**Background**

We sell construction toys to families and schools. We want a solar powered 6-in-1 toy kit for children of eight and over, from which a child builds one model at a time. This brief covers the airboat: a small boat that an air propeller drives over a pond or a bath. The other five models share its pieces, so a piece may carry features that the boat leaves unused.

**Goals**

- Runs on sunlight alone, at 1.5 V and 0.11 W in full sun. It should still move in haze.
- The child can turn the solar surface from level to 80° and let go; it stays there.
- Floats with at least 10 mm of freeboard, and ships no water at 20° of heel.
- Keeps a steady course afloat, yet stands flat on a table.
- A child builds it and takes it apart by hand, again and again, without tools, screws or glue. No joint needs more than 50 N.
- A finger in the propeller comes to no harm.

**Constraints**

- 200,000 kits a year.
- Set to run with the solar surface level over the boat, within 140 × 70 × 100 mm, and under 45 g.
- Bears 60 N from a thumb on top of the drive housing, 10 N against its side, 10 N from a finger on the solar surface and 2 N near a blade's tip.
- The hull's underside takes the mast of the other models: a spigot 6.4 mm long, tapering from 5.8 to 5.4 mm.
- The maker is a plastics moulder. Its moulds open straight, without slides. Factory handwork is limited to the electrical parts.

**Design reasoning**

**A tenth of a watt, and 45 grams to float**

Two numbers rule this boat: 0.11 W of supply and 45 g of mass. I start with the hull, because everything else stands on it.

A tub 111 mm long and 61 mm over the rim has a waterplane of about 50 cm² near its working draught. At about 40 g it sinks some 10 mm, and each further 5 g costs 1 mm. I expect the heavy drive to put it 2° down by the stern, which takes another 2 mm there. With 18 mm of depth that leaves 6 mm of freeboard, too little. I make the hull 25 mm deep, which leaves 13 mm. The rim then dips at about atan(13/30.5) = 23° of heel.

The hull is moulded in ABS with a 1.2 mm wall and a rim 1.3 mm thick. The mast's socket is closed inside, so it can't leak.

The steady course asks for a fin below the bottom, and the table asks for none. So the fin hangs on a 3 mm bar in a slot through the stern. Afloat it reaches 6.5 mm below the bottom; swung 60° aft, it clears the table by about 1 mm. The slot is walled up to the rim, so the water in it stays outside the boat. The mould's core forms the slot above the bars and the cavity forms it below, so no slide is needed.

**Turning sunlight into air**

A cell string of 27.6 × 24.2 mm receives 0.67 W in full sun. At 17% efficiency it gives 1.5 V and 75 mA, which is the 0.11 W. I buy it potted in resin.

The motor is a bought coreless 0612, 6 mm across and 12 mm long. I order it with an 8 ohm winding that bears 100 mA continuously. Even short-circuited, the cell gives little more than 75 mA, so a stalled propeller harms nothing, and I need no fuse or switch. Shade stops the boat.

The motor gives about 0.05 mN m at 11,100 rpm. A propeller straight on its shaft could be only about 32 mm across, since torque goes with speed squared and diameter to the fifth, and it would give about three quarters of the thrust. One 3:1 spur stage at 85% efficiency gives 0.05 × 3 × 0.85 = 0.13 mN m at 3,700 rpm, which suits a 60 mm propeller. That is 0.049 W at the shaft. An ideal disc of that size would make 25 mN from it; I count on half, about 12 mN. In haze, at 30 mA, I estimate 4 mN. Both need testing.

The gears are acetal, module 0.3, with 10 and 30 teeth at 6.0 mm centres. The shaft lies on the floor of its seats, which have 0.15 mm of play, so I place the seats 0.075 mm nearer the motor.

The shaft is 1.5 mm drawn C45 wire, headed, knurled and nickel plated. The blade load sizes it: 2 N at 28 mm is 56 N mm, which stresses the 1.3 mm ends to 260 MPa. Ends of 1.0 mm would see 570 MPa.

**A pod that parts at its shaft**

A one-piece housing would need the shaft threaded through wheel and bearings from one end. I split the pod at the shaft's axis instead: the child lays shaft and gear in the upper shell and closes it with the winged lower one. The motor snaps between two barbed walls. Barbs would normally need slides, so two long slots in the pod's back let the cavity reach them.

The pod stands on three struts, high enough for the propeller to turn behind the transom, with its lowest tip some 10 mm above the water. Two side struts under the wings stand 39 mm apart; a centre strut clips to a second bar in the hull's slot. At worst the side struts alone bear the thumb's 60 N, 30 N each. Over about 13 mm² of hollow section that is 2.3 MPa.

**Following the sun**

A panel fixed flat on the bow would be simplest, but with the sun 30° high it catches half the light. I carry it on a link with a hinge at each end. The link turns on a bar of a separate chassis in the bow, which the other models can use too. The link alone takes the panel from 2° to 102°, and the upper hinge brings it level. The panel weighs about 7.5 g and asks about 2.7 N mm of the lower hinge at full reach; I estimate clip friction at 6 N mm.

A 10 N finger overcomes that friction. The link drops 4° and lands on the chassis, 14.7 mm behind the bar, and the lower clip then holds its end down with about 11 N. That adds 17 MPa to a jaw already sprung to about 15 MPa.

**Joints a child can undo**

Moulded pegs scatter in size, and a plain press fit would be loose or immovable. Each socket therefore clears its peg by 0.05 mm, and narrow ribs grip it by 0.1 mm, with about 11 N, or 15 N at the propeller, whose ribs are longer. Where four pegs close a case, one socket is round and locates. The other three are slots with 0.2 mm of travel each way, against 0.15 mm of scatter in the spacing. Four pegs make 44 N of the 50 N allowed.

The hinges are C-clips on 3 mm bars, with 0.12 mm of grip. A slit behind each eye lengthens the jaws, so snapping on strains them by little over 1%.

For the wires I use close-wound springs, two in the pod and two in the panel. The child bends one open and lets its turns pinch a bare end. The outer wires are 130 mm long, because the springs move up to 102 mm apart. Their slack lies under the panel.

Apart from the acetal gears, every moulded piece is ABS, injection moulded in a two-part mould. At 200,000 kits that suits ribs and clips that must repeat. Foam pads press the panel's board against its frame; they are self-adhesive.

**From runner to water**

The child presses the pinion on the motor until it bottoms, snaps the motor in, seats the two springs and tucks in the leads. Gear and caps go on the shaft, the shaft goes into mesh, the pod closes and the propeller goes on. Pads and board go between tray and frame. Chassis and struts go into the hull, the fin clips in from below, and the pod presses on the struts. Link, panel and wires come last. Apart from the pads, all that the child joins comes apart in reverse; only the leads, cell tabs and panel springs are soldered, at the factory.

**Against the brief**

- Size: met. About 125 × 61 × 89 mm, against 140 × 70 × 100 mm, with the panel level over the boat, the propeller at its worst angle and the fin down. Swung right forward, the panel can overhang the bow by more than 20 mm.
- Mass: met on paper. I set 36.6 g; the pieces may add up to 40 g.
- Freeboard and heel: 13 mm and about 23° by calculation; to be tested afloat.
- Sunlight alone, 1.5 V and 0.11 W: met by the cell string's rating.
- Thrust in sun and haze, and steady course: to be tested. There is no steering.
- Stands flat: met, with the fin swung aft.
- Panel from level to 80°: met. It follows the sun fore and aft only. Holding its place is to be tested: the 0.12 mm of grip is less than ordinary moulding scatter, so eyes and bars must be tuned at mould try-out. More grip would make the ABS creep more; test it aged, too.
- 60 N thumb: met at the side struts by calculation, with 2.3 MPa plus about 7 MPa of bending from the pod's 10° tilt, against ABS's 40 MPa or so; the centre strut and the shells are to be tested.
- 10 N from the side: to be tested, and thin. It acts 41 mm above the strut feet, so one foot sees 10 × 41/39 = 10.5 N of pull against 11 N of grip. A harder knock pulls the pod off. The foot sockets need longer ribs, like the propeller's.
- 10 N on the panel: 32 MPa in the link's jaw, under ABS's 40 MPa or so, with the finger over the upper hinge; other places have to be worked out; to be tested.
- 2 N on a blade: by calculation 260 MPa in the shaft, under two thirds of its yield, 28 MPa in the aft cap's peg and 15 MPa in the blade. The peg's sharp root can lift its stress past 40 MPa, so it needs a fillet.
- No tools or screws: met; all joints press or snap. No glue: missed; the pads bring their own adhesive and stay stuck. The tray must hold them dry, or the buyer allow them; that answer isn't in.
- Hand forces: about 44 N at most by estimate, plus the little that squeezes the foam pads; to be tested. Scatter can use up the last 6 N, so the cases' ribs must be trimmed at try-out. Wear over many builds needs a cycle test.
- Finger safety: not shown. The tip pushes with 0.13 mN m/30 mm = 4 mN, but strikes at 11.6 m/s with square edges. They must be rounded, and the blow worked out and tested.
- Mast socket: 5.8 to 5.4 mm over 6.4 mm, like the spigot. A thin spigot would bottom loose, so the socket must be deeper.
- Moulds without slides, handwork: met. Each mould opens along one straight line; handwork is soldering and sticking on the cell.

Two more weak spots stay open. The wires have no strain relief, so a tug pulls them out; they need a clamping notch by each spring. The pod's windows let splashes in, and need covers.

design.py (build123d, millimetres) builds the pieces and their assembly, and ends with product, the parts list, where each made piece names the folder of its shop programs. Its other words: bodies: what moves as one, the first standing still; joins: how the copies of a body hold; joints: a tree, each at 0 in the pose drawn; holds_by: the pair that keeps a setting, or hand, or load; lifted: off the floor for this move; stops: copies that meet at the end of a range; couples: gears, screws, belts and cables; cables: drawn only; order: each copy with the way it comes from, and how far; show: about six seconds of the product at work; yearly: how many are made in a year; spec: the ratings, loads, sizes and flows of such a product; drives: what moves each axis. Part 1 of 2:

FILE: design.py
"""Solar airboat of the kit: a panel over the bow feeds a geared air screw in a winged pod."""

import functools
import math

from build123d import *


# ---------------------------------------------------------------- common sizes
WALL = 1.1
DRAFT = 1
SHUT_OFF = 3  # the lean of a step or blade on which the halves of a mould shut
ROOT_R, CORNER_R, POCKET_R = 0.5, 0.8, 0.3  # inside corners: at the root of a wall, between two upright walls, in a hidden pocket
RIB = 1.0
SIDES = (-1, 1)
PEG_D, PEG_L, PEG_TIP = 3.1, 3.8, 1.2  # every strut peg and post of the kit; its tip is round
# A socket's bore clears its peg and guides it. Three fine ribs grip it, mostly elastically, so that it seats and parts with about 11 N, build after build
PLAY, GRIP = 0.05, 0.1  # on the diameter: clearance in the bore, and interference on the ribs' lands
LAND_W = 0.25  # the width of a rib
SLOT_TRAVEL = 0.2  # each way, for a peg in a slotted socket; the distance between two moulded pegs scatters by 0.15
GRIP_L, RAMP_L = 0.9, 0.4  # the ribs bear on this much of a peg's straight part, behind their ramp
SOCKET_D, SOCKET_L = PEG_D + PLAY, 3.2
TIP_ROOM_D = PEG_D - GRIP - 0.04
BOSS_D = 5.3
LEAD = 0.3  # lead-in chamfer
BAR_D = 3  # every bar that takes a C-clip
# A clip's jaws are strained by 1.2% as they pass the bar. They stay sprung on it at 15 MPa, and hold 6 N mm by friction; the panel's weight asks 2.7 N mm
CLIP_BORE, CLIP_MOUTH = BAR_D - 0.12, BAR_D - 0.3
CLIP_D = 6.4
CLIP_REACH = 2.7
CLIP_SLIT_L, CLIP_SLIT_W, CLIP_HEEL = 4.6, 2.2, 2.2  # the slit behind the eye gives the jaws their length
CLIP_W = 4.1
CLIP_OFF = 4.3  # a clip is free of its bar after this travel
CLIP_GAP = 4.6  # between the cheeks that guide a clip
MARK_L, MARK_W, MARK_H = 3.2, 0.8, 0.2  # polarity signs

# ---------------------------------------------------------------- hull: x aft from the stem, z up from the bottom
LENGTH, BEAM, DEPTH = 111, 61, 25
HULL_WALL = 1.2
RIM_T, RIM_BOW, RIM_CORNER = 1.3, 43, 13
HULL_LINES = [  # height, stem, widest place, half beam, stern, corner radius, lean of the shell
    (0, 36, 57, 14, 96, 7.5, 86),
    (1.1, 27.5, 53, 19.5, 100.5, 9.5, 77),
    (2.8, 20, 49, 23.3, 104, 11, 62),
    (5.5, 13.5, 46, 25.7, 106.7, 11.5, 46),
    (9, 7.8, 44, 27.2, 108.2, 12, 32),
    (13.5, 4.1, 44, 28.1, 108.9, 12, 17),
    (19, 2.5, 44, 28.7, 109.3, 12, 8),
    (DEPTH, 1.4, 44, 29.1, 109.6, 12, 5),
]
SLOT_X, SLOT_L = 72.5, 42
SLOT_DRAFT = 0.6
STRUT_BAR_X, FIN_BAR_X, BAR_Z = 92, 104, 10  # the bars lie under the upright centre strut and behind it
MAST_X, MAST_BORE, MAST_D, MAST_H = 56.5, 5.6, 8.4, 7.5
TIES = [(90.5, 9.5), (96.3, 12.5)]  # place and height of the ribs from the trunk to each strut's seat

# ---------------------------------------------------------------- pod: x aft from the wing sockets, z up from the shaft
POD_X, POD_Z, POD_PITCH = 95.2, 48.1, 10
POD_LINES = [  # station, half width, height of the back, depth of the belly
    (-17.8, 3.8, 4.1, 3.7),
    (-14, 5.8, 6.6, 5.2),
    (-10, 7.5, 8.8, 6.2),
    (-5, 9.2, 10.7, 7),
    (0, 10, 11.7, 7.4),
    (5, 10.2, 12, 7.4),
    (10, 9.5, 11, 6.9),
    (14, 7.6, 8.7, 5.8),
    (17, 5.3, 6, 4.6),
]
POD_NOSE, POD_TAIL = POD_LINES[0][0], POD_LINES[-1][0]
POD_WIDEST = max(POD_LINES, key=lambda row: row[1])[:2]
POD_FULLNESS = 2.25
POD_WALL = 1.0
WING_CHORD, WING_SPAN, WING_T, WING_TIP_R = 13, 48, 2, 5.5
WING_RIBS = (12, 15)
SPAR_W, SPAR_H, SPAR_ROOT_H = 6.2, 4, 6.5  # the open box under each wing, from the belly round the socket
BULKHEAD_X = (SPAR_W - WALL) / 2  # its two walls run on through the belly
WING_SIGN_X, WING_SIGN_Y, WING_SIGN_D = -2.7, 13.3, 4.2
SEAM_W, SEAM_H = 0.25, 0.3  # the shadow line between the shells
STRUT_Y, WING_SOCKET_Z = 19.5, -6
BELLY_SOCKET = (-3.4, -7.8)
BELLY_WINDOW_X, BELLY_WINDOW = 6, 5.4
EAR_Y, EAR_R, EAR_X = 6.5, 3.35, -14  # the two spring pockets
WIRE_SLOT_X, WIRE_SLOT_W, WIRE_SLOT_Y = -8.75, 3, 4.8
POD_PEGS = [(8.5, 7.6), (-14.7, 3.4)]  # join the two shells; the one that locates them stands beside the gears
POD_PEG_D, POD_PEG_L, POD_BOSS_D = 1.4, 2, 3.2
SEAT_X, SEAT_PLAY = 13, 0.15  # aft shaft seat, and the play in both seats
BACK_SLOT_Y = (0.8, 3.2)  # at the height of the motor's stops
STOP_W = 4  # the after stop stands clear of the cradle's walls, so that they spring
CRADLE_Z, BARB, BARB_X, BARB_PRELOAD = 2.8, 0.4, (0, 5), 0.1  # the motor's two clips
BARB_LAND_Z = CRADLE_Z + 1.35  # the long slots end on the barbs' lands
CRADLE_X = (-7.5, 6.5)  # its walls run on to the wire slots, and stiffen the shell there
KEEL_Y, KEEL_W, KEEL_X, KEEL_Z = 3.2, 1.9, (-10.8, BULKHEAD_X), -1.3
NOSE_WINDOWS = [(-10.6, 2.8, 4.2), (-15, 2.6, 3.9)]  # station, length, width
RUNG_Z, RUNG_D, RUNG_L = 6.9, 1.6, 5.6
CANOPY_X, CANOPY_R = 11.4, 3.3
TAIL_SLOT_X, TAIL_SLOT = 14.8, (4.8, 1.9)
TAIL_POST_X = -2.75  # holds a terminal's tail

# ---------------------------------------------------------------- drive
MOTOR_D, MOTOR_L, MOTOR_SHAFT_D, MOTOR_SHAFT_L = 6, 12, 0.8, 5.2
MOTOR_NOSE_D, MOTOR_NOSE_L = 1.6, 0.6  # front bush of the standard 0612 motor
MODULE, PINION_TEETH, GEAR_TEETH = 0.3, 10, 30  # tooth counts
SHIFT, PRESSURE_ANGLE = 0.45, 20
BACKLASH, ROOT_ROOM = 0.11, 0.2  # as it runs; the backlash comes off the gear's teeth
# Weight and tooth force lay the shaft on the floor of its seats, away from the motor, so the seats lie closer by half their play.
# The contact ratio is then 1.44; with the centres 0.1 wider it is 1.13, and 0.1 closer the teeth still run free.
RUNNING_CENTRES = MODULE * (PINION_TEETH + GEAR_TEETH) / 2
CENTRES = RUNNING_CENTRES - SEAT_PLAY / 2
PINION_D, PINION_L, PINION_COLLAR, PINION_X = 3.8, 4.9, 1, 7
PINION_BORE_L = MOTOR_L / 2 + MOTOR_SHAFT_L - PINION_X  # the motor's shaft bottoms in it, which leaves the gap to the bush
STOP_X, STOP_Z = MOTOR_L / 2 + 0.1, CENTRES + PINION_D / 2 + 0.3  # the face and the lower edge of the motor's two stops
PINION_GRIP_L = 0.7  # it goes on with 8 N, which the rotor's thrust seat bears
GEAR_D, GEAR_T, GEAR_X, GEAR_HUB_D, GEAR_HUB_L = 9.4, 1.4, 9.3, 3.2, 3
GEAR_PLAY = 0.02  # in the bores of pinion and gear, which keeps them running true
SHAFT_D, SHAFT_L, SHAFT_CHAMFER = 1.5, 42, 0.15
SHAFT_END_D, SHAFT_STEP = 1.3, 0.2  # over the knurls of both ends, which the gear's bore passes freely
COLLAR_D, COLLAR_L = 2.2, 0.5  # the gear is pressed up to it
SEAT_D = SHAFT_D + SEAT_PLAY
END_FLOAT = 0.3  # at each cap
SHAFT_X = (POD_NOSE + POD_TAIL - SHAFT_L) / 2
CAP_BORE_L = POD_NOSE - END_FLOAT - SHAFT_X  # the shaft bottoms in both caps
COLLAR_Z = GEAR_X + (GEAR_T - GEAR_HUB_L) / 2 - SHAFT_X  # the collar's after face, from the shaft's fore end
KNURL_L = 2.4  # the ribs of gear and caps bite over this length and hold 30 N, twice what pulls the propeller off
CAP_PEG_D, CAP_PEG_TIP, PROP_GRIP_L = 2.8, 0.9, 1.2
FORE_CAP = [(3.4, 1.1), (4.8, 1.2), (CAP_PEG_D, 5.1)]  # diameter and length of hub, flange and peg
AFT_CAP = [(3.6, 0.7), (9.4, 1.1), (5.2, 1), (CAP_PEG_D, 4.6)]
PROP_SEAT = sum(length for _, length in AFT_CAP[:-1])
LUG_R = 3.1
PROP_D, PROP_HUB_D, PROP_HUB_L, PROP_ANGLE = 60, 5.4, 7, 38
BLADE_Z, BLADE_ROOT, BLADE_TIP = 3, (12.2, 28, 1.1), (10.6, 17, 0.9)  # width in plan, pitch angle, thickness
BLADE_SHOULDER, BLADE_NECK_T = 5.6, 2.4  # inside its shoulder a blade thickens toward the axis
BLADE_STATIONS = [(0, BLADE_ROOT[1], BLADE_NECK_T), (BLADE_SHOULDER + 1.4, *BLADE_ROOT[1:]), (PROP_D / 2 + 1, *BLADE_TIP[1:])]  # radius, pitch angle, thickness
BLADE_SLAB = 7  # half the width of the twisted slab that a blade is cut from

# ---------------------------------------------------------------- terminal spring
COIL_WIRE, COIL_D, COIL_TURNS = 0.5, 4.5, 17  # wound tight, with 1.3 N of initial tension; it pinches a 0.3 wire end with 4 N
COIL_PITCH = COIL_WIRE + 0.005  # the turns are drawn just apart
COIL_R = (COIL_D - COIL_WIRE) / 2
COIL_L = COIL_PITCH * COIL_TURNS
COIL_ROOM = 0.7  # past the last turn, which the wire pushes on
TAIL_L, TAIL_BEND, HOOK_L = 1.15, 0.75, 0.8  # the tail ends in a hook
TAIL_REACH = TAIL_L + 2 * TAIL_BEND

# ---------------------------------------------------------------- struts and fin
STRUT_T, STRUT_HEAD = 4, 6
TONGUE_T, TONGUE_H, TONGUE_X, TONGUE_PLAY = 2, 3.1, (-5, 3.7), 0.3
SIDE_STRUT_HEAD = (3.7, 30.5)  # from the foot peg's shoulder
SIDE_STRUT_EDGES = (-5.1, 6.6)
NOTCH_Z, NOTCH_W, NOTCH_L, NOTCH_WALL = 6.6, 2.6, 6, 2
NOTCH_TOP = NOTCH_Z + NOTCH_W / 2
CENTRE_STRUT_EDGES, CENTRE_STRUT_FOOT = (-CLIP_D / 2, 7.3), CLIP_SLIT_L + 1
JAW_GAP = 1  # parts the strut's lobe and the fin's plate from their clips, so that both jaws spring
LOBE_X, LOBE_DROP = (CLIP_D / 2 + JAW_GAP, 5.8), 0.9
FIN_T, FIN_TIP = 1.4, (1, -16.5)
FIN_EDGE = [(10.2, -1.2), (10, -5.7), (7.6, -12), (4.2, -15.5), FIN_TIP, (-2.5, -13.3), (-3.8, -7.5), (-2.5, -1)]
FIN_ANGLE = 60  # swung aft into the slot, so that the boat stands on its bottom; afloat it hangs plumb

# ---------------------------------------------------------------- chassis: x aft from the bumper, z up from its base
CHASSIS_X, CHASSIS_Z = 10.3, 13.5
BUMPER_Z, BUMPER_HALF, BUMPER_BEND, BUMPER_SPLAY = 7, 7.3, 2.6, 8
CHEEK_R = 3
CHEEK_STEP = Plane.YZ.offset(2).rotated((0, -SHUT_OFF, 0))  # ahead of this the cheeks taper downward, behind it upward
BARREL_X, BARREL_R, BARREL_H, BARREL_HALF = 9.1, 6.7, 8, 15.6
BRIDGE_H = 3.4
SPINE_X, SPINE_W, SPINE_H = (14.7, 32), 11.6, 5.4
BOX_X, BOX_Y, BOX_L, BOX_W, BOX_H = 26, 9.5, 12, 8.8, 7.5
POST_Y = 12.7
TAB_L, TAB_W = 3.2, 13.6
BRIDGE_WINDOW, BARREL_WINDOW, BARREL_WINDOW_Y = (4.7, 4.2), (2.2, 3.4), 8
BOX_WINDOWS = [(25.2, 11.1, 4.4, 2.4), (23.1, 7.7, 2, 2.2), (25.7, 3.7, 8.4, 1.5)]  # place, offset, length, width
SPINE_HOLE_X, SPINE_HOLE_D = 18.4, 1.6

# ---------------------------------------------------------------- link
LINK_LONG, LINK_SHORT, LINK_BEND, LINK_H = 26.3, 8.2, 45, 4
LINK_ANGLE = 5.5

# ---------------------------------------------------------------- panel module: x aft, z up from the seam
PANEL_TILT = 6
MODULE_NOSE, MODULE_TAIL, MODULE_W = -24.7, 26, 33.5
NOSE_L, TAIL_R = 14, 10
FRAME_H, FRAME_CROWN_X, FRAME_CROWN_R, FRAME_EDGE_R = 2.8, 3, 700, 1.3
WINDOW_X, WINDOW_L, WINDOW_W, WINDOW_LAND = -0.9, 30, 24.6, 1.6
WINDOW_NOTCH_L, WINDOW_NOTCH = 13, 0.4  # in the middle of both long edges
PRY_X, PRY_L, PRY_H = -10, 6, 0.7
FRAME_SIGN_X, FRAME_SIGN_Y = 22.2, 8.4
TRAY_H, SKIRT_H, SKIRT_X = 4.5, 6, -5
PIVOT, PIVOT_WINDOW_L = (1, -4.3), 8.6  # the bar for the link's clip
CHANNEL_Z = -2.1
CHANNEL_HOLES = [(-11.2, 10.6), (9.8, 6), (19.8, 7.4)]  # place, length
TRAY_SLOT_X, TRAY_SLOT_L = -6.6, 19
TRAY_SLOTS = [(8.6, 3), (5.3, 1.5)]  # offset, width
MODULE_PEGS = [(-19.4, 7), (22, 11)]  # join frame and tray
MODULE_PEG_D, MODULE_PEG_L, MODULE_BOSS_D = 1.8, 2.4, 4.1
TERMINAL_SLOT_X, TERMINAL_SLOT_W, TERMINAL_SLOT_Y = 18.5, 2.2, 3.7
BOARD_X, BOARD_L, BOARD_W, BOARD_T = -0.75, 31.5, 25.8, 0.8
BOARD_END = BOARD_X + BOARD_L / 2
BOARD_RIB_X, BOARD_RIB_Y, SADDLE_X = -13.5, 14, BOARD_END + 0.8
# A spring's tail lies on the board, its hook stands in a plated hole and its first turn against the board's edge
TERMINAL_X, TERMINAL_Y = BOARD_END + COIL_WIRE / 2 + 0.05, 6.4
HOOK_HOLE_D = 0.9
HOOK_HOLES = [(TERMINAL_X - TAIL_REACH + 0.17, side * TERMINAL_Y + TAIL_BEND) for side in SIDES]
COIL_Z = BOARD_T + COIL_WIRE / 2 - COIL_R
CELL_X, CELL_L, CELL_W, CELL_T = -1.9, 27.6, 24.2, 1.6
CELL_TAB_L, CELL_TAB_W, CELL_TAB_T = 1.6, 1.2, 0.2  # the cell's two ribbons come out of the resin beside the hooks, open to the iron
CELL_TABS = [(CELL_X + (CELL_L + CELL_TAB_L) / 2, y - 1.9) for _, y in HOOK_HOLES]
FINGERS, FINGER_PITCH = 9, 2.5
PAD_L, PAD_W, PAD_T, PAD_CORNER = 5.5, 7, 1, 0.5
PAD_X, PAD_Y, PAD_SQUEEZE = 7, 8.6, 0.3  # place of the pads

DOWN = (Align.CENTER, Align.CENTER, Align.MAX)
UP = (Align.CENTER, Align.CENTER, Align.MIN)


def tan(degrees):
    return math.tan(math.radians(degrees))


def polar(length, degrees):
    return Vector(length, 0).rotate(Axis.Z, degrees)


def both_sides(points):
    return [(x, side * y) for x, y in points for side in SIDES]


def new_corners(builder):
    """The edges in which the last feature meets the part, from fore to aft."""
    return builder.edges(Select.NEW).sort_by(Axis.Y).sort_by(Axis.X)


def within(edges, places, length, width):
    """The edges that lie, in plan, in a rectangle round one of the places."""
    return edges.filter_by(lambda e: any(abs(e.center().X - x) < length / 2 and abs(e.center().Y - y) < width / 2 for x, y in places))


def upright(edge):
    return abs(edge.tangent_at(0.5).Z) > 0.99


# ---------------------------------------------------------------- places in the hull's frame
POD = Pos(POD_X, 0, POD_Z) * Rot(0, -POD_PITCH, 0)
WING_SOCKET = (POD * Pos(0, 0, WING_SOCKET_Z)).position
FOOT_X, FOOT_Z = WING_SOCKET.X - SIDE_STRUT_HEAD[0], WING_SOCKET.Z - SIDE_STRUT_HEAD[1]
BELLY = (POD * Pos(BELLY_SOCKET[0], 0, BELLY_SOCKET[1])).position
CENTRE_STRUT_HEAD = (BELLY.X - STRUT_BAR_X, BELLY.Z - BAR_Z)
LEGS = {  # lower corners of the outline, and the head
    "side": ([(SIDE_STRUT_EDGES[0] + 0.3, NOTCH_TOP), *[(x, TONGUE_H) for x in SIDE_STRUT_EDGES]], SIDE_STRUT_HEAD),
    "centre": ([(x, CENTRE_STRUT_FOOT) for x in CENTRE_STRUT_EDGES], CENTRE_STRUT_HEAD),
}
LINK_END = Vector(LINK_LONG, 0) + polar(LINK_SHORT, LINK_BEND)
LINK = Pos(CHASSIS_X, 0, CHASSIS_Z + BUMPER_Z) * Rot(0, -LINK_ANGLE, 0)
PANEL = LINK * Pos(LINK_END.X, 0, LINK_END.Y) * Rot(0, LINK_ANGLE - PANEL_TILT, 0) * Pos(-PIVOT[0], 0, -PIVOT[1])


# ---------------------------------------------------------------- shared sketches and features
def boat_plan(nose, widest, half, tail, corner):
    """An elliptical nose, straight sides and a square tail with round corners."""
    with BuildSketch() as plan:
        with BuildLine():
            add(Edge.make_ellipse(widest - nose, half, Plane((widest, 0, 0)), 90, 270))
            FilletPolyline((widest, -half), (tail, -half), (tail, half), (widest, half), radius=corner)
        make_face()
    return plan.sketch


def clip_mouth():
    """What is cut from a C-clip that opens toward +x: its slit, eye, throat and lead-in."""
    throat = CLIP_MOUTH / 2
    with BuildSketch() as mouth:
        Circle(CLIP_BORE / 2)
        Polygon((0, -throat), (1.5, -throat), (CLIP_REACH + 1, -throat - 0.8), (CLIP_REACH + 1, throat + 0.8), (1.5, throat), (0, throat), align=None)
        with Locations((-CLIP_SLIT_L, 0)):
            SlotOverall(CLIP_SLIT_L + 1, CLIP_SLIT_W, align=(Align.MIN, Align.CENTER))
    return mouth.sketch


def clip_body():
    """A C-clip's outside, with its jaws toward +x and a tapered heel."""
    side = [(CLIP_REACH, CLIP_D / 2), (-CLIP_SLIT_L, CLIP_D / 2), (-CLIP_SLIT_L - CLIP_HEEL, LINK_H / 2)]
    with BuildSketch() as body:
        Polygon(*side, *[(x, -y) for x, y in reversed(side)], align=None)
        fillet(body.vertices().group_by(Axis.X)[1], 2)
        fillet(body.vertices().group_by(Axis.X)[-1], 0.9)
    return body.sketch


def peg(diameter, length, tip=LEAD):
    """A peg along +z with a lead-in at its tip."""
    with BuildPart() as part:
        Cylinder(diameter / 2, length, align=UP)
        chamfer(part.edges().sort_by(Axis.Z)[-1], tip)
    return part.part


def socket(diameter, depth, mouth=LEAD):
    """The room of a socket that runs along +z from its chamfered mouth."""
    with BuildPart() as part:
        Cylinder(diameter / 2, depth, align=UP)
        Cone(diameter / 2 + mouth, diameter / 2, mouth, align=UP)
    return part.part


def ribbed_socket(peg_d, depth, straight, grip=GRIP_L, mouth=LEAD, play=PLAY):
    """The same with three ribs, which grip the last of a peg whose straight part goes in so far."""
    bore, crest, start = peg_d + play, (peg_d - GRIP) / 2, straight - grip - RAMP_L
    with BuildPart() as ribs:
        with BuildSketch(Plane.XY.offset(start)):
            with PolarLocations(crest, 3, 45):
                Rectangle(0.4, LAND_W)
            Circle(crest, mode=Mode.SUBTRACT)
        extrude(amount=depth)
        with Locations((0, 0, start)):
            Cone(bore / 2 + 0.02, crest - 0.01, RAMP_L, align=UP, mode=Mode.SUBTRACT)
    with BuildPart() as part:
        add(socket(bore, depth, mouth))
        add(ribs.part, mode=Mode.SUBTRACT)
    return part.part


def slotted_socket(peg_d, depth, straight, mouth=LEAD):
    """A socket in which the peg may stand off along x. One rib on each flank grips it, as hard as three do in a round one."""
    width, crest, start = peg_d + PLAY, (peg_d - GRIP) / 2, straight - GRIP_L - RAMP_L
    with BuildPart() as part:
        with BuildSketch():
            SlotCenterToCenter(2 * SLOT_TRAVEL, width)
        extrude(amount=depth)
        with BuildSketch():
            SlotCenterToCenter(2 * SLOT_TRAVEL, width + 2 * mouth)
        with BuildSketch(Plane.XY.offset(mouth)):
            SlotCenterToCenter(2 * SLOT_TRAVEL, width)
        loft()
        with BuildSketch(Plane.YZ):
            Polygon((width / 2 + 0.02, start), (width / 2 + 0.02, depth), (crest, depth), (crest, start + RAMP_L), align=None)
            mirror(about=Plane.YZ)
        extrude(amount=0.75 * LAND_W, both=True, mode=Mode.SUBTRACT)
    return part.part


def slot_places(places):
    """All places but the first, each turned with its x in line with the first."""
    (x0, y0), *others = places
    return [Pos(x, y) * Rot(0, 0, math.degrees(math.atan2(y - y0, x - x0))) for x, y in others]


def socket_pattern(places, peg_d, peg_l, tip, mouth):
    """The sockets for a set of pegs, along +z. The first is round and locates; the others are slots that point at it, and take up the shrinkage."""
    sizes = (peg_d, peg_l + 0.3, peg_l - tip)
    with BuildPart() as sockets:
        with Locations(places[0]):
            add(ribbed_socket(*sizes, mouth=mouth))
        with Locations(slot_places(places)):
            add(slotted_socket(*sizes, mouth))
    return sockets.part


def kit_peg(root=0):
    """The kit's round-tipped peg along +z, sunk by root into what carries it."""
    with BuildPart() as part:
        with Locations((0, 0, -root)):
            Cylinder(PEG_D / 2, PEG_L + root, align=UP)
        fillet(part.edges().sort_by(Axis.Z)[-1], PEG_TIP)
    return part.part


def kit_socket(through=0, sunk=0):
    """The room for that peg, with its mouth sunk below the peg's shoulder: it narrows to a floor, or widens again where it goes through."""
    with BuildPart() as part:
        add(ribbed_socket(PEG_D, SOCKET_L, PEG_L - PEG_TIP - sunk))
        with Locations((0, 0, SOCKET_L)):
            if through:
                Cone(SOCKET_D / 2, SOCKET_D / 2 + through * tan(DRAFT), through, align=UP)
            else:
                Cone(TIP_ROOM_D / 2, TIP_ROOM_D / 2 - 0.1, PEG_L - SOCKET_L + 0.3, align=UP)
    return part.part


def polarity_sign(plus, length=MARK_L):
    with BuildSketch() as sign:
        Rectangle(MARK_W, length)
        if plus:
            Rectangle(length, MARK_W)
    return sign.sketch


# ---------------------------------------------------------------- hull
def faired(rows):
    """The rows with one more between each two, on a smooth curve through them: a loft through few sections waves."""
    ends = [[3 * a - 3 * b + c for a, b, c in zip(*three)] for three in (rows[:3], rows[:-4:-1])]
    padded, out = [ends[0], *rows, ends[1]], []
    for four in zip(padded, padded[1:], padded[2:], padded[3:]):
        out += [four[1], [(9 * (b + c) - a - d) / 16 for a, b, c, d in zip(*four)]]
    return [*out, rows[-1]]


@functools.cache
def hull_body(inset=0):
    """The tub's outside, or the surface that lies inset within it."""
    sections = []
    for z, stem, widest, half, stern, corner, lean in faired(HULL_LINES):
        step = polar(inset, lean)
        sections.append(Pos(0, 0, z + step.Y) * boat_plan(stem + step.X, widest, half - step.X, stern - step.X, corner - step.X))
    with BuildPart() as body:
        loft(sections)
    return body.part


def stern_slot(way):
    """The slot's room above (1) or below (-1) its two bars, from which it opens both ways."""
    with BuildPart() as slot:
        with BuildSketch(Plane.XY.offset(BAR_Z)), Locations((SLOT_X, 0)):
            RectangleRounded(SLOT_L, CLIP_GAP, ROOT_R, align=(Align.MIN, Align.CENTER))
        extrude(amount=way * DEPTH, taper=-SLOT_DRAFT)
    return slot.part


def make_hull():
    trunk_w = CLIP_GAP + 2 * (WALL + 0.4)
    seat_top = FOOT_Z + TONGUE_H
    seat_x, seat_l = FOOT_X + sum(TONGUE_X) / 2, TONGUE_X[1] - TONGUE_X[0] + TONGUE_PLAY
    seats = both_sides([(seat_x, STRUT_Y)])
    feet = both_sides([(FOOT_X, STRUT_Y)])
    posts = both_sides([(CHASSIS_X + BARREL_X, POST_Y)])
    pedestals = both_sides([(CHASSIS_X + BOX_X, BOX_Y)])

    with BuildPart() as dome:
        with Locations((MAST_X, 0)):
            Cone(MAST_D / 2 + 0.2, MAST_D / 2 - 0.4, MAST_H, align=UP)
        fillet(dome.edges().sort_by(Axis.Z)[-1], 0.9)

    with BuildPart() as fittings:
        # trunk round the stern slot
        with BuildSketch(), Locations((SLOT_X - WALL - 0.4, 0)):
            RectangleRounded(SLOT_L, trunk_w, 1.4, align=(Align.MIN, Align.CENTER))
        extrude(amount=DEPTH + 2, taper=SLOT_DRAFT)
        # dome over the mast socket
        add(dome.part)
        # seats of the side struts, tied to the trunk
        with BuildSketch():
            with Locations(seats):
                RectangleRounded(seat_l + 2 * WALL + 0.2, TONGUE_T + 2 * WALL + 0.4, 0.8)
        extrude(amount=seat_top, taper=SLOT_DRAFT)
        with Locations(feet):
            Cone(BOSS_D / 2 + LEAD + 0.2, BOSS_D / 2 + LEAD, seat_top, align=UP)
        for x, height in TIES:
            with BuildSketch(), Locations((x, 0)):
                Rectangle(RIB + 0.2, 2 * (STRUT_Y - TONGUE_T))
            extrude(amount=height, taper=SLOT_DRAFT)
            # a rib's corners are round at the trunk, and on the open side toward the bow
            corners = new_corners(fittings).filter_by(upright)
            fillet([e for e in corners if abs(e.center().Y) < trunk_w or e.center().X < TIES[0][0]], CORNER_R)
        with BuildSketch(Plane.XY.offset(seat_top)), Locations(seats):
            Rectangle(seat_l, TONGUE_T + TONGUE_PLAY)
        extrude(amount=-TONGUE_H - 0.2, taper=DRAFT, mode=Mode.SUBTRACT)
        # the seats are cored ahead of their sockets
        with BuildSketch(Plane.XY.offset(FOOT_Z)), Locations(both_sides([(FOOT_X - BOSS_D / 2, STRUT_Y)])):
            Rectangle(-TONGUE_X[0] - BOSS_D / 2 - 0.1, TONGUE_T, align=(Align.MAX, Align.CENTER))
        extrude(amount=-FOOT_Z, taper=SLOT_DRAFT, mode=Mode.SUBTRACT)
        with Locations([Pos(x, y, FOOT_Z - 0.2) * Rot(180, 0, 0) for x, y in feet]):
            add(kit_socket(sunk=0.2), mode=Mode.SUBTRACT)
            Cone(SOCKET_D / 2 + LEAD + 0.06, SOCKET_D / 2 + LEAD, TONGUE_H + 0.2, align=DOWN, mode=Mode.SUBTRACT)
            Cone(TIP_ROOM_D / 2 - 0.12, TIP_ROOM_D / 2 - 0.25, FOOT_Z, align=UP, mode=Mode.SUBTRACT)
        # pedestals that carry the chassis
        with BuildSketch(), Locations(pedestals):
            RectangleRounded(BOX_L, BOX_W, 2)
        extrude(amount=CHASSIS_Z, taper=SLOT_DRAFT)
        with BuildSketch(Plane.XY.offset(CHASSIS_Z)), Locations(pedestals):
            RectangleRounded(BOX_L - 2 * WALL, BOX_W - 2 * WALL, 2 - WALL)
        extrude(amount=-CHASSIS_Z, taper=SLOT_DRAFT, mode=Mode.SUBTRACT)

    # two ribbed posts that hold the chassis
    with BuildPart() as ribbed_posts:
        with Locations([(x, y, CHASSIS_Z) for x, y in posts]):
            Cone(PEG_D / 2 + 0.2, PEG_D / 2, CHASSIS_Z, align=DOWN)
            add(kit_peg())
        for turn in (0, 90):
            with BuildSketch(), Locations(posts):
                Rectangle(BOSS_D, RIB + 0.3, rotation=turn)
            extrude(amount=CHASSIS_Z, taper=SLOT_DRAFT)

    # the fittings meet floor and transom in a fillet, which is smaller inside the pedestals
    with BuildPart() as room:
        add(hull_body(HULL_WALL))
        add(fittings.part, mode=Mode.SUBTRACT)
        roots = new_corners(room).filter_by(lambda e: e.center().Z < DEPTH)
        in_pedestals = within(roots, pedestals, BOX_L - 2 * WALL, BOX_W - 2 * WALL)
        in_seats = within(roots, seats, seat_l, SOCKET_D)
        fillet(roots - in_pedestals - in_seats, ROOT_R)
        fillet(in_pedestals, POCKET_R)
        add(ribbed_posts.part, mode=Mode.SUBTRACT)

    with BuildPart() as rim:
        extrude(Pos(0, 0, DEPTH) * boat_plan(0, RIM_BOW, BEAM / 2, LENGTH, RIM_CORNER), amount=RIM_T, dir=(0, 0, -1))
        fillet(rim.edges().group_by(Axis.Z)[-1], 0.5)

    with BuildPart() as hull:
        add(hull_body())
        add(rim.part)
        fillet([e for e in new_corners(hull) if e.center().Z < DEPTH - RIM_T / 2], ROOT_R)
        add(room.part, mode=Mode.SUBTRACT)
        for way in SIDES:
            add(stern_slot(way), mode=Mode.SUBTRACT)
        with Locations((FIN_BAR_X, 0, BAR_Z), (STRUT_BAR_X, 0, BAR_Z)):
            Cylinder(BAR_D / 2, CLIP_GAP + WALL, rotation=(90, 0, 0))
        # socket for the mast of the kit's other builds, with a step for the bead round its mouth
        with Locations((MAST_X, 0, 0)):
            Cone(MAST_D / 2, MAST_D / 2 - 0.2, 0.3, align=UP, mode=Mode.SUBTRACT)
            Cone(MAST_BORE / 2 + 0.1, MAST_BORE / 2 - 0.1, MAST_H - WALL, align=UP, mode=Mode.SUBTRACT)
    return hull.part


# ---------------------------------------------------------------- chassis
@functools.cache
def chassis_body(inset=0):
    """Two barrels, the bridge between them, the spine and two boxes; with inset, the rooms within them."""
    base = Plane.XY.offset(-inset)
    with BuildPart() as barrels:
        with BuildSketch(Plane.XZ), Locations((BARREL_X, 0.8)):
            Ellipse(BARREL_R + 0.2 - inset, BARREL_H - 0.8 - inset)
        extrude(amount=BARREL_HALF + 1, both=True)
        inner = CLIP_GAP / 2
        with BuildSketch(base), Locations(both_sides([(BARREL_X, (BARREL_HALF + inner) / 2)])):
            RectangleRounded(2 * (BARREL_R - inset), BARREL_HALF - inner - 2 * inset, 1.6 - inset)
        extrude(amount=BARREL_H + 2, taper=DRAFT, mode=Mode.INTERSECT)
    with BuildPart() as boxes:
        with BuildSketch(base), Locations(both_sides([(BOX_X, BOX_Y)])):
            RectangleRounded(BOX_L - 2 * inset, BOX_W - 2 * inset, 2 - inset)
        extrude(amount=BOX_H, taper=DRAFT)
        fillet(boxes.edges().group_by(Axis.Z)[-1], 1.4 - inset)
    with BuildPart() as body:
        add([barrels.part, boxes.part])
        with BuildSketch(base), Locations((sum(SPINE_X) / 2, 0)):
            Rectangle(SPINE_X[1] - SPINE_X[0] - 2 * inset, SPINE_W - 2 * inset)
        extrude(amount=SPINE_H, taper=DRAFT)
        with BuildSketch(base), Locations((BARREL_X + 0.2, 0)):
            Rectangle(2 * (BARREL_R - 0.6 - inset), CLIP_GAP + 2 * (WALL - inset))
        extrude(amount=BRIDGE_H, taper=DRAFT)
    return body.part


def bumper_line():
    """The bumper's centre line, in the plane across the chassis."""
    knee = BUMPER_HALF + BUMPER_BEND
    foot = knee + (BUMPER_Z + 1) * tan(BUMPER_SPLAY)
    with BuildLine(Plane.YZ) as line:
        FilletPolyline((-foot, -1), (-knee, BUMPER_Z), (knee, BUMPER_Z), (foot, -1), radius=BUMPER_BEND)
    return line.wire()


def make_chassis():
    sockets = both_sides([(BARREL_X, POST_Y)])
    cheek_y = (CLIP_GAP + WALL) / 2 + 0.05
    with BuildPart() as room:
        add(chassis_body(WALL))
        with Locations(sockets):
            Cone(BOSS_D / 2 + 0.1, BOSS_D / 2 + 0.2, BARREL_H, align=UP, mode=Mode.SUBTRACT)

    with BuildPart() as cheeks:
        # two plates that carry the bumper and guide the link
        fore = [(-0.5, 0), (0.5, 0), (0.6, BUMPER_Z), (0.5, BUMPER_Z + CHEEK_R + 1), (-0.5, BUMPER_Z + CHEEK_R + 1), (-0.6, BUMPER_Z)]
        aft = [(-0.6, 0), (0.6, 0), (0.5, BUMPER_Z + CHEEK_R), (-0.5, BUMPER_Z + CHEEK_R)]
        for section, keep in ((fore, Keep.BOTTOM), (aft, Keep.TOP)):
            with BuildPart():
                with BuildSketch(Plane.YZ), Locations([(side * cheek_y, 0) for side in SIDES]):
                    Polygon(*section, align=None)
                extrude(amount=3 * CHEEK_R, both=True)
                split(bisect_by=CHEEK_STEP, keep=keep)
        with BuildSketch(Plane.XZ):
            with Locations((0, BUMPER_Z)):
                Circle(CHEEK_R)
            nose, back = Vector(0, BUMPER_Z) + polar(CHEEK_R, 195), Vector(0, BUMPER_Z) + polar(CHEEK_R, 45)
            Polygon((-1, 0), (3.4, 0), (6, 5.2), back, nose, align=None)
        extrude(amount=BARREL_HALF, both=True, mode=Mode.INTERSECT)

    with BuildPart() as bumper:
        path = bumper_line()
        with BuildSketch(Plane(path @ 0, z_dir=path % 0)):
            Circle(BAR_D / 2)
        sweep(path=path)
        split(bisect_by=Plane.XY)
        with BuildSketch(), Locations(both_sides([(1.8, abs((path @ 0).Y) + 0.55)])):
            Rectangle(3.2, RIB)
        extrude(amount=2)

    with BuildPart() as chassis:
        add([chassis_body(), cheeks.part, bumper.part])
        with Locations((SPINE_X[1] - 0.5, 0, 0)):
            Box(TAB_L + 0.5, TAB_W, WALL + 0.1, align=(Align.MIN, Align.CENTER, Align.MIN))
        add(room.part, mode=Mode.SUBTRACT)
        with Locations(sockets):
            add(kit_socket(BARREL_H), mode=Mode.SUBTRACT)
        # windows that the boat leaves empty
        with BuildSketch(Plane.XY.offset(1)):
            with Locations((BARREL_X, 0)):
                Rectangle(*BRIDGE_WINDOW)
            with Locations(both_sides([(BARREL_X, BARREL_WINDOW_Y)])):
                Rectangle(*BARREL_WINDOW)
            for x, y, length, width in BOX_WINDOWS:
                with Locations(both_sides([(x, y)])):
                    RectangleRounded(length, width, 0.4)
            with Locations((SPINE_HOLE_X, 0)):
                Circle(SPINE_HOLE_D / 2)
        extrude(amount=BARREL_H, mode=Mode.SUBTRACT)
    return chassis.part


# ---------------------------------------------------------------- link
def make_link():
    ends = [Rot(0, 0, 180), Pos(LINK_END) * Rot(0, 0, LINK_BEND)]
    knee = Vector(LINK_LONG, 0)

    def bar(width, short_by):
        with BuildSketch() as strip:
            with BuildLine():
                FilletPolyline((short_by, 0), knee, LINK_END - polar(short_by, LINK_BEND), radius=LINK_H - 1)
                offset(amount=width / 2)
            make_face()
        return strip.sketch

    body, groove = bar(LINK_H, CLIP_SLIT_L), bar(LINK_H - 2 * RIB - 0.2, CLIP_SLIT_L + 2 * RIB)
    with BuildPart() as link:
        with BuildSketch():
            add(body)
            with Locations(ends):
                add(clip_body())
                add(clip_mouth(), mode=Mode.SUBTRACT)
        extrude(amount=CLIP_W / 2, both=True)
        for side in SIDES:
            extrude(Pos(0, 0, side * CLIP_W / 2) * groove, amount=(CLIP_W - WALL) / 2, dir=(0, 0, -side), mode=Mode.SUBTRACT)
    return link.part


# ---------------------------------------------------------------- panel module
def module_plan(inset=0):
    return boat_plan(MODULE_NOSE + inset, MODULE_NOSE + NOSE_L, MODULE_W / 2 - inset, MODULE_TAIL - inset, TAIL_R - inset)


def terminal_slots():
    """The two slots through which a wire is slid into a spring."""
    with BuildSketch() as slots:
        with Locations(both_sides([(TERMINAL_SLOT_X, TERMINAL_SLOT_Y + MODULE_W / 4)])):
            SlotOverall(MODULE_W / 2, TERMINAL_SLOT_W, rotation=90)
    return slots.sketch


def make_panel_frame():
    crown = Pos(FRAME_CROWN_X, 0, FRAME_H - FRAME_CROWN_R) * Rot(90, 0, 0)
    with BuildPart() as frame:
        loft([module_plan(), Pos(0, 0, FRAME_H + 1) * module_plan(0.2)])
        with Locations(crown):
            Cylinder(FRAME_CROWN_R, 2 * MODULE_W, mode=Mode.INTERSECT)
        fillet(frame.faces().sort_by(Axis.Z)[-1].edges(), FRAME_EDGE_R)
        # the underside bears on the board's margin, and arches over the springs
        extrude(module_plan(WALL), amount=BOARD_T, dir=(0, 0, 1), mode=Mode.SUBTRACT)
        with BuildSketch(), Locations(both_sides([(TERMINAL_X - TAIL_REACH, TERMINAL_Y)])):
            Rectangle(TAIL_REACH + COIL_L + COIL_ROOM, COIL_D - 0.5, align=(Align.MIN, Align.CENTER))
        extrude(amount=BOARD_T + COIL_WIRE + 0.1, mode=Mode.SUBTRACT)
        # window with a bevelled edge
        with BuildSketch(), Locations((WINDOW_X, 0)):
            RectangleRounded(WINDOW_L, WINDOW_W, 1)
        extrude(amount=WINDOW_LAND, mode=Mode.SUBTRACT)
        with BuildSketch(), Locations((WINDOW_X, 0)):
            Rectangle(WINDOW_NOTCH_L, WINDOW_W + 2 * WINDOW_NOTCH)
        extrude(amount=FRAME_H, mode=Mode.SUBTRACT)
        with BuildSketch(Plane.XY.offset(WINDOW_LAND)), Locations((WINDOW_X, 0)):
            RectangleRounded(WINDOW_L, WINDOW_W, 1)
        extrude(amount=FRAME_H, taper=-22, mode=Mode.SUBTRACT)
        extrude(terminal_slots(), amount=FRAME_H + 1, dir=(0, 0, 1), mode=Mode.SUBTRACT)
        # a nail notch in each side, to prise the module open
        with BuildSketch(Plane.XZ), Locations((PRY_X, 0)):
            Trapezoid(PRY_L, PRY_H, 45, align=(Align.CENTER, Align.MIN))
        extrude(amount=MODULE_W, both=True, mode=Mode.SUBTRACT)
        with Locations([Pos(x, y, BOARD_T) * Rot(180, 0, 0) for x, y in both_sides(MODULE_PEGS)]):
            add(peg(MODULE_PEG_D, BOARD_T + MODULE_PEG_L))
        # polarity signs over the terminals
        top = FRAME_H - (FRAME_SIGN_X - FRAME_CROWN_X) ** 2 / (2 * FRAME_CROWN_R)
        for side in SIDES:
            extrude(Pos(FRAME_SIGN_X, side * FRAME_SIGN_Y, top + MARK_H) * polarity_sign(side < 0), amount=3 * MARK_H, dir=(0, 0, -1))
    return frame.part


@functools.cache
def tray_body(inset=0):
    """The tray's dish with the channel along its underside; with inset, the room within it."""
    with BuildPart() as body:
        loft([Pos(0, 0, inset) * module_plan(inset), Pos(0, 0, inset - TRAY_H) * module_plan(inset + 0.25)])
        fillet(body.edges().group_by(Axis.Z)[0], 1.8 - inset)
        with BuildSketch(Plane.XY.offset(CHANNEL_Z + inset)):
            Rectangle(3 * MODULE_TAIL, CLIP_GAP + 2 * inset)
        extrude(amount=-TRAY_H, mode=Mode.SUBTRACT)
        # two hollow steps that carry the pads
        with BuildSketch(Plane.XY.offset(PAD_SQUEEZE - PAD_T - WALL + inset)), Locations(both_sides([(PAD_X, PAD_Y)])):
            Rectangle(PAD_L - 2 * (WALL - inset) + 0.4, PAD_W - 2 * (WALL - inset) + 0.4)
        extrude(amount=-TRAY_H, taper=-DRAFT, mode=Mode.SUBTRACT)
    return body.part


def make_panel_tray():
    bosses = both_sides(MODULE_PEGS)
    skirt_end = TERMINAL_SLOT_X - TERMINAL_SLOT_W / 2 - 0.2
    with BuildPart() as room:
        add(tray_body(WALL))
        with Locations(bosses):
            Cone(MODULE_BOSS_D / 2 + 0.1, MODULE_BOSS_D / 2, TRAY_H, align=DOWN, mode=Mode.SUBTRACT)
        # a rib under each side edge of the board, near its front
        with Locations(both_sides([(BOARD_RIB_X, BOARD_RIB_Y)])):
            Box(WALL, 6, TRAY_H, align=DOWN, mode=Mode.SUBTRACT)

    # a rib that stops the board and cradles both springs, and takes the side load off their solder
    with BuildPart() as saddle:
        with BuildSketch(Plane.XY.offset(WALL - TRAY_H - 0.1)), Locations((SADDLE_X, 0)):
            Rectangle(WALL, BOARD_W)
        extrude(amount=TRAY_H - WALL + BOARD_T - 0.1, taper=SLOT_DRAFT)
        with BuildSketch(Plane.YZ.offset(SADDLE_X)):
            with Locations([(side * TERMINAL_Y, COIL_Z) for side in SIDES]):
                Circle(COIL_D / 2 + 0.05)
                Trapezoid(COIL_D + 0.2, COIL_D, 90 + DRAFT, align=(Align.CENTER, Align.MIN))
            with Locations((0, CHANNEL_Z + WALL / 2)):
                Rectangle(CLIP_GAP + WALL, TRAY_H, align=(Align.CENTER, Align.MAX))
        extrude(amount=WALL, both=True, mode=Mode.SUBTRACT)

    with BuildPart() as tray:
        add(tray_body())
        # skirts along the middle of each side
        for side in SIDES:
            with BuildSketch(Plane.XZ.offset(side * (MODULE_W / 2 - 0.3))) as skirt:
                Polygon((SKIRT_X - 7, -2.5), (SKIRT_X + 1, -SKIRT_H), (skirt_end - 0.2, -SKIRT_H), (skirt_end, -2.5), align=None)
                fillet(skirt.vertices().group_by(Axis.Y)[0], 1)
            extrude(amount=-side * 1.4)
        add(room.part, mode=Mode.SUBTRACT)
        add(saddle.part)
        # cheeks and the bar for the link's clip
        for side in SIDES:
            with BuildSketch(Plane.XZ.offset(side * CLIP_GAP / 2)), Locations(PIVOT):
                Circle(BAR_D / 2 + 0.6)
                split(bisect_by=Plane.XZ.offset(-PIVOT[1] - 0.5), keep=Keep.TOP)
            extrude(amount=side * WALL)
        with BuildSketch(Plane.XY.offset(1)):
            with Locations((PIVOT[0], 0)):
                Rectangle(PIVOT_WINDOW_L, CLIP_GAP)
            for x, length in CHANNEL_HOLES:
                with Locations((x, 0)):
                    SlotOverall(length - 0.8, CLIP_GAP - 0.4)
            for y, width in TRAY_SLOTS:
                with Locations(both_sides([(TRAY_SLOT_X, y)])):
                    SlotOverall(TRAY_SLOT_L, width)
            add(terminal_slots())
        extrude(amount=-SKIRT_H - 2, mode=Mode.SUBTRACT)
        with Locations((PIVOT[0], 0, PIVOT[1])):
            Cylinder(BAR_D / 2, CLIP_GAP + WALL, rotation=(90, 0, 0))
        add(socket_pattern(bosses, MODULE_PEG_D, MODULE_PEG_L, LEAD, 0.2), rotation=(180, 0, 0), mode=Mode.SUBTRACT)
    return tray.part


def make_panel_board():
    with BuildPart() as board:
        with BuildSketch():
            RectangleRounded(BOARD_L, BOARD_W, 1)
        extrude(amount=BOARD_T)
        with Locations([(x - BOARD_X, y, BOARD_T) for x, y in HOOK_HOLES]):
            Hole(HOOK_HOLE_D / 2)
    return board.part


def make_solar_cell():
    """Three silicon cells in series, potted under a pillow of resin."""
    with BuildPart() as cell:
        with BuildSketch():
            RectangleRounded(CELL_L, CELL_W, 1.5)
        extrude(amount=CELL_T)
        fillet(cell.edges().group_by(Axis.Z)[-1], 1.2)
    return cell.part


def make_cell_grid():
    """The cell's front electrode: collector fingers and the bus ribbon at their after end."""
    with BuildPart() as grid:
        with BuildSketch():
            with GridLocations(0, FINGER_PITCH, 1, FINGERS):
                Rectangle(CELL_L - 3, 0.16)
            with Locations((CELL_L / 2 - 1.8, 0)):
                Rectangle(0.8, CELL_W - 3)
        extrude(amount=0.06)
    return grid.part


def make_cell_tab():
    with BuildPart() as tab:
        Box(CELL_TAB_L, CELL_TAB_W, CELL_TAB_T, align=UP)
    return tab.part


def make_pad():
    with BuildPart() as pad:
        with BuildSketch():
            RectangleRounded(PAD_L, PAD_W, PAD_CORNER)
        extrude(amount=PAD_T)
    return pad.part


def make_terminal_spring():
    """A close-wound coil along +z that pinches a wire's end, and its solder tail toward -z, hooked toward the axis."""
    with BuildPart() as spring:
        with BuildLine() as turn:
            Helix(COIL_PITCH, COIL_L, COIL_R)
        start = turn.line.edge()
        with BuildLine() as tail:
            bend = TangentArc(start @ 0, (COIL_R, -TAIL_BEND, -TAIL_BEND), tangent=-(start % 0))
            straight = Line(bend @ 1, bend @ 1 + (bend % 1) * TAIL_L)
            hook = TangentArc(straight @ 1, straight @ 1 + (straight % 1 - Vector(1, 0, 0)) * TAIL_BEND, tangent=straight % 1)
            Line(hook @ 1, hook @ 1 + (hook % 1) * HOOK_L)
        path = Wire([*tail.edges(), start])
        with BuildSketch(Plane(start @ 0, z_dir=start % 0)):
            Circle(COIL_WIRE / 2)
        sweep(path=path)
    return spring.part


# ---------------------------------------------------------------- pod
def pod_section(half, height, side):
    """A full oval; its widest line lies just beyond the seam, which gives the shell its draft."""
    beyond, power = 0.8, 2 / POD_FULLNESS
    points = []
    for k in range(20):
        c = polar(1, 18 * k - 90)
        points.append((half * math.copysign(abs(c.X) ** power, c.X), side * ((height + beyond) * math.copysign(abs(c.Y) ** power, c.Y) - beyond)))
    with BuildSketch() as section:
        with BuildLine():
            Spline(*points, periodic=True)
        make_face()
    return section.sketch

@functools.cache
def pod_body(side, inset=0):
    """The body of the upper (1) or lower (-1) shell with its two spring pockets; with inset, the room within it."""
    rows = [(x, half, back if side > 0 else belly) for x, half, back, belly in POD_LINES]
    sections = []
    for k, (x, *sizes) in enumerate(rows):
        a, b = rows[max(k - 1, 0)], rows[min(k + 1, len(rows) - 1)]
        shift = inset * ((k == 0) - (k == len(rows) - 1))
        slopes = [(b[i] - a[i]) / (b[0] - a[0]) for i in (1, 2)]
        half, height = (size + slope * shift - inset * math.hypot(1, slope) for size, slope in zip(sizes, slopes))
        lean = side * 2 * ((k == 0) - (k == len(rows) - 1))
        sections.append(Pos(x + shift, 0, 0) * Rot(0, lean, 0) * (Plane.YZ * pod_section(half, height, side)))
    with BuildPart() as ears:
        with BuildSketch(Plane.YZ.offset(EAR_X + inset)), Locations([(s * EAR_Y, 0) for s in SIDES]):
            Circle(EAR_R - inset)
        extrude(amount=-EAR_X - 3 * inset)
        fillet(ears.edges().filter_by(GeomType.CIRCLE).group_by(Axis.X)[0], 1.1 - inset)
    with BuildPart() as body:
        loft(sections)
        add(ears.part)
    return body.part


def pod_ribs(side):
    """What both shells carry inside: peg bosses, the aft shaft seat, and the walls between springs and leads."""
    bosses = both_sides(POD_PEGS)
    with BuildPart() as ribs:
        with BuildSketch(Plane.XY.offset(-side)):
            with Locations(bosses if side < 0 else bosses[0]):
                Circle(POD_BOSS_D / 2)
            if side > 0:  # oblong round the slotted sockets
                with Locations(slot_places(bosses)):
                    SlotCenterToCenter(2 * SLOT_TRAVEL, POD_BOSS_D)
        extrude(amount=side * 13, taper=-DRAFT)
        with BuildSketch(Plane.XY.offset(-side)):
            with Locations((SEAT_X, 0)):
                Rectangle(RIB, 4)
            with Locations(both_sides([(EAR_X + 3.7, EAR_Y - EAR_R + POD_WALL - RIB / 2 - 0.1)])):
                Rectangle(6.6, RIB)
        extrude(amount=side * 13, taper=-SLOT_DRAFT)
    return ribs.part


def shaft_way():
    """The shaft's two seats, and its wider way through the tail wall."""
    with BuildPart() as way:
        Cylinder(SEAT_D / 2, 2 * (POD_TAIL + 3), rotation=(0, 90, 0))
        with Locations((POD_TAIL + 1, 0, 0)):
            Cylinder(SEAT_D / 2 + 0.3, 5, rotation=(0, 90, 0))
    return way.part


def pod_openings():
    """The shaft's way and the two wire slots, which cross the seam."""
    with BuildPart() as cuts:
        add(shaft_way())
        with BuildSketch(), Locations(both_sides([(WIRE_SLOT_X, WIRE_SLOT_Y + 4)])):
            RectangleRounded(WIRE_SLOT_W, 8, 0.6)
        extrude(amount=12, both=True)
    return cuts.part


def back_slots():
    """The two long slots in the pod's back, through which the motor's barbs are moulded. Their ends and inner sides are shut-offs."""
    with BuildPart() as slots:
        for z in (BARB_LAND_Z, 2 * STOP_Z):
            lean, draft = ((z - STOP_Z) * tan(angle) for angle in (SHUT_OFF, DRAFT))
            inner, outer = BACK_SLOT_Y[0] - lean, BACK_SLOT_Y[1] + draft
            with BuildSketch(Plane.XY.offset(z)), Locations((0, (inner + outer) / 2)):
                Rectangle(2 * (STOP_X + lean), outer - inner)
        loft(ruled=True)
        mirror(about=Plane.XZ)
    return slots.part


def make_motor_shell():
    with BuildPart() as barbs:
        with BuildSketch(Plane.YZ.offset(BARB_X[0])):
            wall, tip = MOTOR_D / 2 + 0.2, MOTOR_D / 2 - BARB
            Polygon((wall, CRADLE_Z), (wall, CENTRES), (tip, CENTRES), (tip, CRADLE_Z + 1.2), align=None)
            mirror(about=Plane.YZ)
        extrude(amount=BARB_X[1] - BARB_X[0])
        with Locations((0, 0, CENTRES)):
            Cylinder(MOTOR_D / 2 - BARB_PRELOAD, MOTOR_L, rotation=(0, 90, 0), mode=Mode.SUBTRACT)

    with BuildPart() as cradle:
        # two walls whose barbs carry the can, and the spine that it is pushed against
        with BuildSketch(Plane.XY.offset(CRADLE_Z)), Locations(both_sides([(CRADLE_X[0], MOTOR_D / 2 + 0.1 + WALL / 2)])):
            Rectangle(CRADLE_X[1] - CRADLE_X[0], WALL, align=(Align.MIN, Align.CENTER))
        extrude(amount=10, taper=-SLOT_DRAFT)
        with Locations((0, 0, STOP_Z)):
            Box(MOTOR_L + 2, 2 * BACK_SLOT_Y[0] + 0.2, 6, align=UP)
        # stops for both ends of the can
        with BuildSketch(Plane.XY.offset(STOP_Z)):
            for side, width in zip(SIDES, (MOTOR_D + WALL, STOP_W)):
                with Locations((side * (STOP_X + (RIB + 0.2) / 2), 0)):
                    Rectangle(RIB + 0.2, width)
        extrude(amount=6, taper=-SLOT_DRAFT)
        with Locations((0, 0, CENTRES)):
            Cylinder(MOTOR_D / 2, 2 * STOP_X, rotation=(0, 90, 0), mode=Mode.SUBTRACT)
        # slit posts that pinch the terminals' tails
        with BuildSketch(Plane.XY.offset(COIL_R - 1)), Locations(both_sides([(TAIL_POST_X, EAR_Y + 0.3)])):
            Rectangle(WALL + 0.1, 6)
        extrude(amount=9, taper=-SLOT_DRAFT)
        with BuildSketch(Plane.YZ.offset(TAIL_POST_X)), Locations([(side * EAR_Y - TAIL_BEND, COIL_R) for side in SIDES]):
            Polygon((-0.6, -1.1), (0.6, -1.1), (COIL_WIRE / 2 - 0.02, 0), (COIL_WIRE / 2 - 0.04, 0.3), (0.04 - COIL_WIRE / 2, 0.3), (0.02 - COIL_WIRE / 2, 0), align=None)
        extrude(amount=RIB, both=True, mode=Mode.SUBTRACT)

    with BuildPart() as room:
        add(pod_body(1, POD_WALL))
        add([pod_ribs(1), cradle.part], mode=Mode.SUBTRACT)

    with BuildPart() as shell:
        add(pod_body(1))
        add(room.part, mode=Mode.SUBTRACT)
        split(bisect_by=Plane.XY, keep=Keep.TOP)
        add(pod_openings(), mode=Mode.SUBTRACT)
        add(back_slots(), mode=Mode.SUBTRACT)
        add(barbs.part)
        # windows of nose and tail
        with BuildSketch(Plane.XY.offset(POD_PEG_L + 0.6)):
            for x, length, width in NOSE_WINDOWS:
                with Locations((x, 0)):
                    RectangleRounded(length, width, 0.3)
            with BuildSketch(mode=Mode.PRIVATE) as canopy:
                with Locations((CANOPY_X, 0)):
                    Circle(CANOPY_R)
                    Rectangle(8, 8, align=(Align.MIN, Align.CENTER), mode=Mode.SUBTRACT)
                    Rectangle(0.7, 2 * CANOPY_R, align=(Align.MIN, Align.CENTER))
            add(canopy.sketch)
            with Locations((TAIL_SLOT_X, 0)):
                SlotOverall(*TAIL_SLOT, rotation=90)
        extrude(amount=12, mode=Mode.SUBTRACT)
        # the round rung between the nose windows
        with Locations((sum(x for x, *_ in NOSE_WINDOWS) / 2, 0, RUNG_Z)):
            with BuildPart(mode=Mode.PRIVATE) as rung:
                Cylinder(RUNG_D / 2, RUNG_L, rotation=(90, 0, 0))
                fillet(rung.edges().filter_by(GeomType.CIRCLE), 0.6)
            add(rung.part)
        add(socket_pattern(both_sides(POD_PEGS), POD_PEG_D, POD_PEG_L, 0.2, 0.15), mode=Mode.SUBTRACT)
    return shell.part


def wing_plan(inset=0):
    with BuildSketch() as plan:
        RectangleRounded(WING_CHORD - 2 * inset, WING_SPAN - 2 * inset, WING_TIP_R - inset)
    return plan.sketch


def make_winged_shell():
    tips = both_sides([(0, STRUT_Y)])
    with BuildPart() as spar:
        with BuildSketch(Plane.XY.offset(-1)):
            SlotCenterToCenter(2 * STRUT_Y, SPAR_W, rotation=90)
        extrude(amount=-SPAR_ROOT_H, taper=DRAFT)
        with BuildSketch(Plane.XY.offset(-1)):
            RectangleRounded(SPAR_W - 2 * WALL, 2 * STRUT_Y - SPAR_W + 0.4, 0.5)
        extrude(amount=-SPAR_ROOT_H, taper=-SLOT_DRAFT, mode=Mode.SUBTRACT)
        with BuildSketch(Plane.YZ):
            side = [(WING_SPAN / 2, 0), (WING_SPAN / 2, -SPAR_H), (STRUT_Y - SPAR_W / 2, -SPAR_H), (KEEL_Y, -SPAR_ROOT_H)]
            Polygon(*[(-y, z) for y, z in side], *reversed(side), align=None)
        extrude(amount=SPAR_W, both=True, mode=Mode.INTERSECT)

    # two bulkheads tie wing to wing, under the shaft; the forward one also stops the springs
    with BuildPart() as frames:
        with BuildSketch(Plane.XY.offset(-0.1)), Locations([(side * BULKHEAD_X, 0) for side in SIDES]):
            Rectangle(WALL + 0.2, 2 * POD_WIDEST[1])
        extrude(amount=-8, taper=-SLOT_DRAFT)
        with BuildSketch(Plane.YZ), Locations((0, KEEL_Z - 0.1)):
            Polygon((-KEEL_Y, 0), (KEEL_Y, 0), (EAR_Y + 1, -KEEL_Z + 0.2), (-EAR_Y - 1, -KEEL_Z + 0.2), align=None)
        extrude(amount=SPAR_W, both=True, mode=Mode.SUBTRACT)
        # two ribs tie the belly socket to the nose, past the wire slots
        with BuildSketch(Plane.XY.offset(KEEL_Z)), Locations(both_sides([(sum(KEEL_X) / 2, KEEL_Y)])):
            Rectangle(KEEL_X[1] - KEEL_X[0], KEEL_W)
        extrude(amount=-6, taper=-SLOT_DRAFT)

    with BuildPart() as wings:
        extrude(wing_plan(), amount=WING_T, dir=(0, 0, -1))
        fillet(wings.edges().group_by(Axis.Z)[-1], 0.6)
        with BuildSketch(Plane.XY.offset(-WING_T)):
            add(wing_plan(WALL + 0.1))
            with Locations(both_sides([(0, y) for y in WING_RIBS])):
                Rectangle(WING_CHORD, RIB, mode=Mode.SUBTRACT)
            Rectangle(WING_CHORD, 2 * WING_RIBS[0] - 3, mode=Mode.SUBTRACT)
        extrude(amount=WING_T - WALL, mode=Mode.SUBTRACT)
        add(spar.part)
        with Locations([(x, y, WING_SOCKET_Z) for x, y in tips]):
            Cone(BOSS_D / 2, BOSS_D / 2 + 0.1, -WING_SOCKET_Z - 1, align=UP)
            add(kit_socket(), mode=Mode.SUBTRACT)
        # each polarity sign stands in a round recess
        for side in SIDES:
            with BuildSketch(), Locations((WING_SIGN_X, side * WING_SIGN_Y)):
                Circle(WING_SIGN_D / 2)
                add(polarity_sign(side > 0, WING_SIGN_D - 2 * MARK_W), mode=Mode.SUBTRACT)
            extrude(amount=-MARK_H, mode=Mode.SUBTRACT)

    with BuildPart() as room:
        add(pod_body(-1, POD_WALL))
        add(frames.part, mode=Mode.SUBTRACT)
        # bulkheads and ribs meet the belly in a fillet, except on the faces that stop the springs
        roots = new_corners(room).filter_by(lambda e: e.bounding_box().min.Z < KEEL_Z)
        spring_stops = within(roots, both_sides([(-SPAR_W / 2, EAR_Y)]), WALL, 2 * EAR_R)
        fillet(roots - spring_stops, ROOT_R)
        add(pod_ribs(-1), mode=Mode.SUBTRACT)
        with Locations((BELLY_SOCKET[0], 0, -1.6)):
            Cone(BOSS_D / 2, BOSS_D / 2 - 0.15, 7, align=DOWN, mode=Mode.SUBTRACT)

    with BuildPart() as shell:
        add(pod_body(-1))
        split(bisect_by=Plane.XY.offset(-SEAM_H), keep=Keep.BOTTOM)
        add([pod_body(-1, SEAM_W), wings.part])
        with Locations((BELLY_SOCKET[0], 0, BELLY_SOCKET[1])):
            Cone(BOSS_D / 2, BOSS_D / 2 + 0.3, 1.6, align=UP)
        add(room.part, mode=Mode.SUBTRACT)
        split(bisect_by=Plane.XY, keep=Keep.BOTTOM)
        add(pod_openings(), mode=Mode.SUBTRACT)
        with Locations((BELLY_SOCKET[0], 0, BELLY_SOCKET[1])):
            add(kit_socket(4), mode=Mode.SUBTRACT)
        with BuildSketch(Plane.XY.offset(-2)), Locations((BELLY_WINDOW_X, 0)):
            RectangleRounded(BELLY_WINDOW, BELLY_WINDOW, 0.6)
        extrude(amount=-8, mode=Mode.SUBTRACT)
        with Locations(both_sides(POD_PEGS)):
            add(peg(POD_PEG_D, POD_PEG_L, 0.2))
    return shell.part


# ---------------------------------------------------------------- drive
def make_motor():
    """Coreless 0612 motor; its front face is z = 0."""
    with BuildPart() as motor:
        Cylinder(MOTOR_D / 2, MOTOR_L, align=DOWN)
        fillet(motor.edges().filter_by(GeomType.CIRCLE), 0.3)
        Cylinder(MOTOR_NOSE_D / 2, MOTOR_NOSE_L, align=UP)
        with Locations((0, 0, MOTOR_NOSE_L)):
            Cylinder(MOTOR_SHAFT_D / 2 + 0.02, MOTOR_L - 1, align=DOWN, mode=Mode.SUBTRACT)
    return motor.part
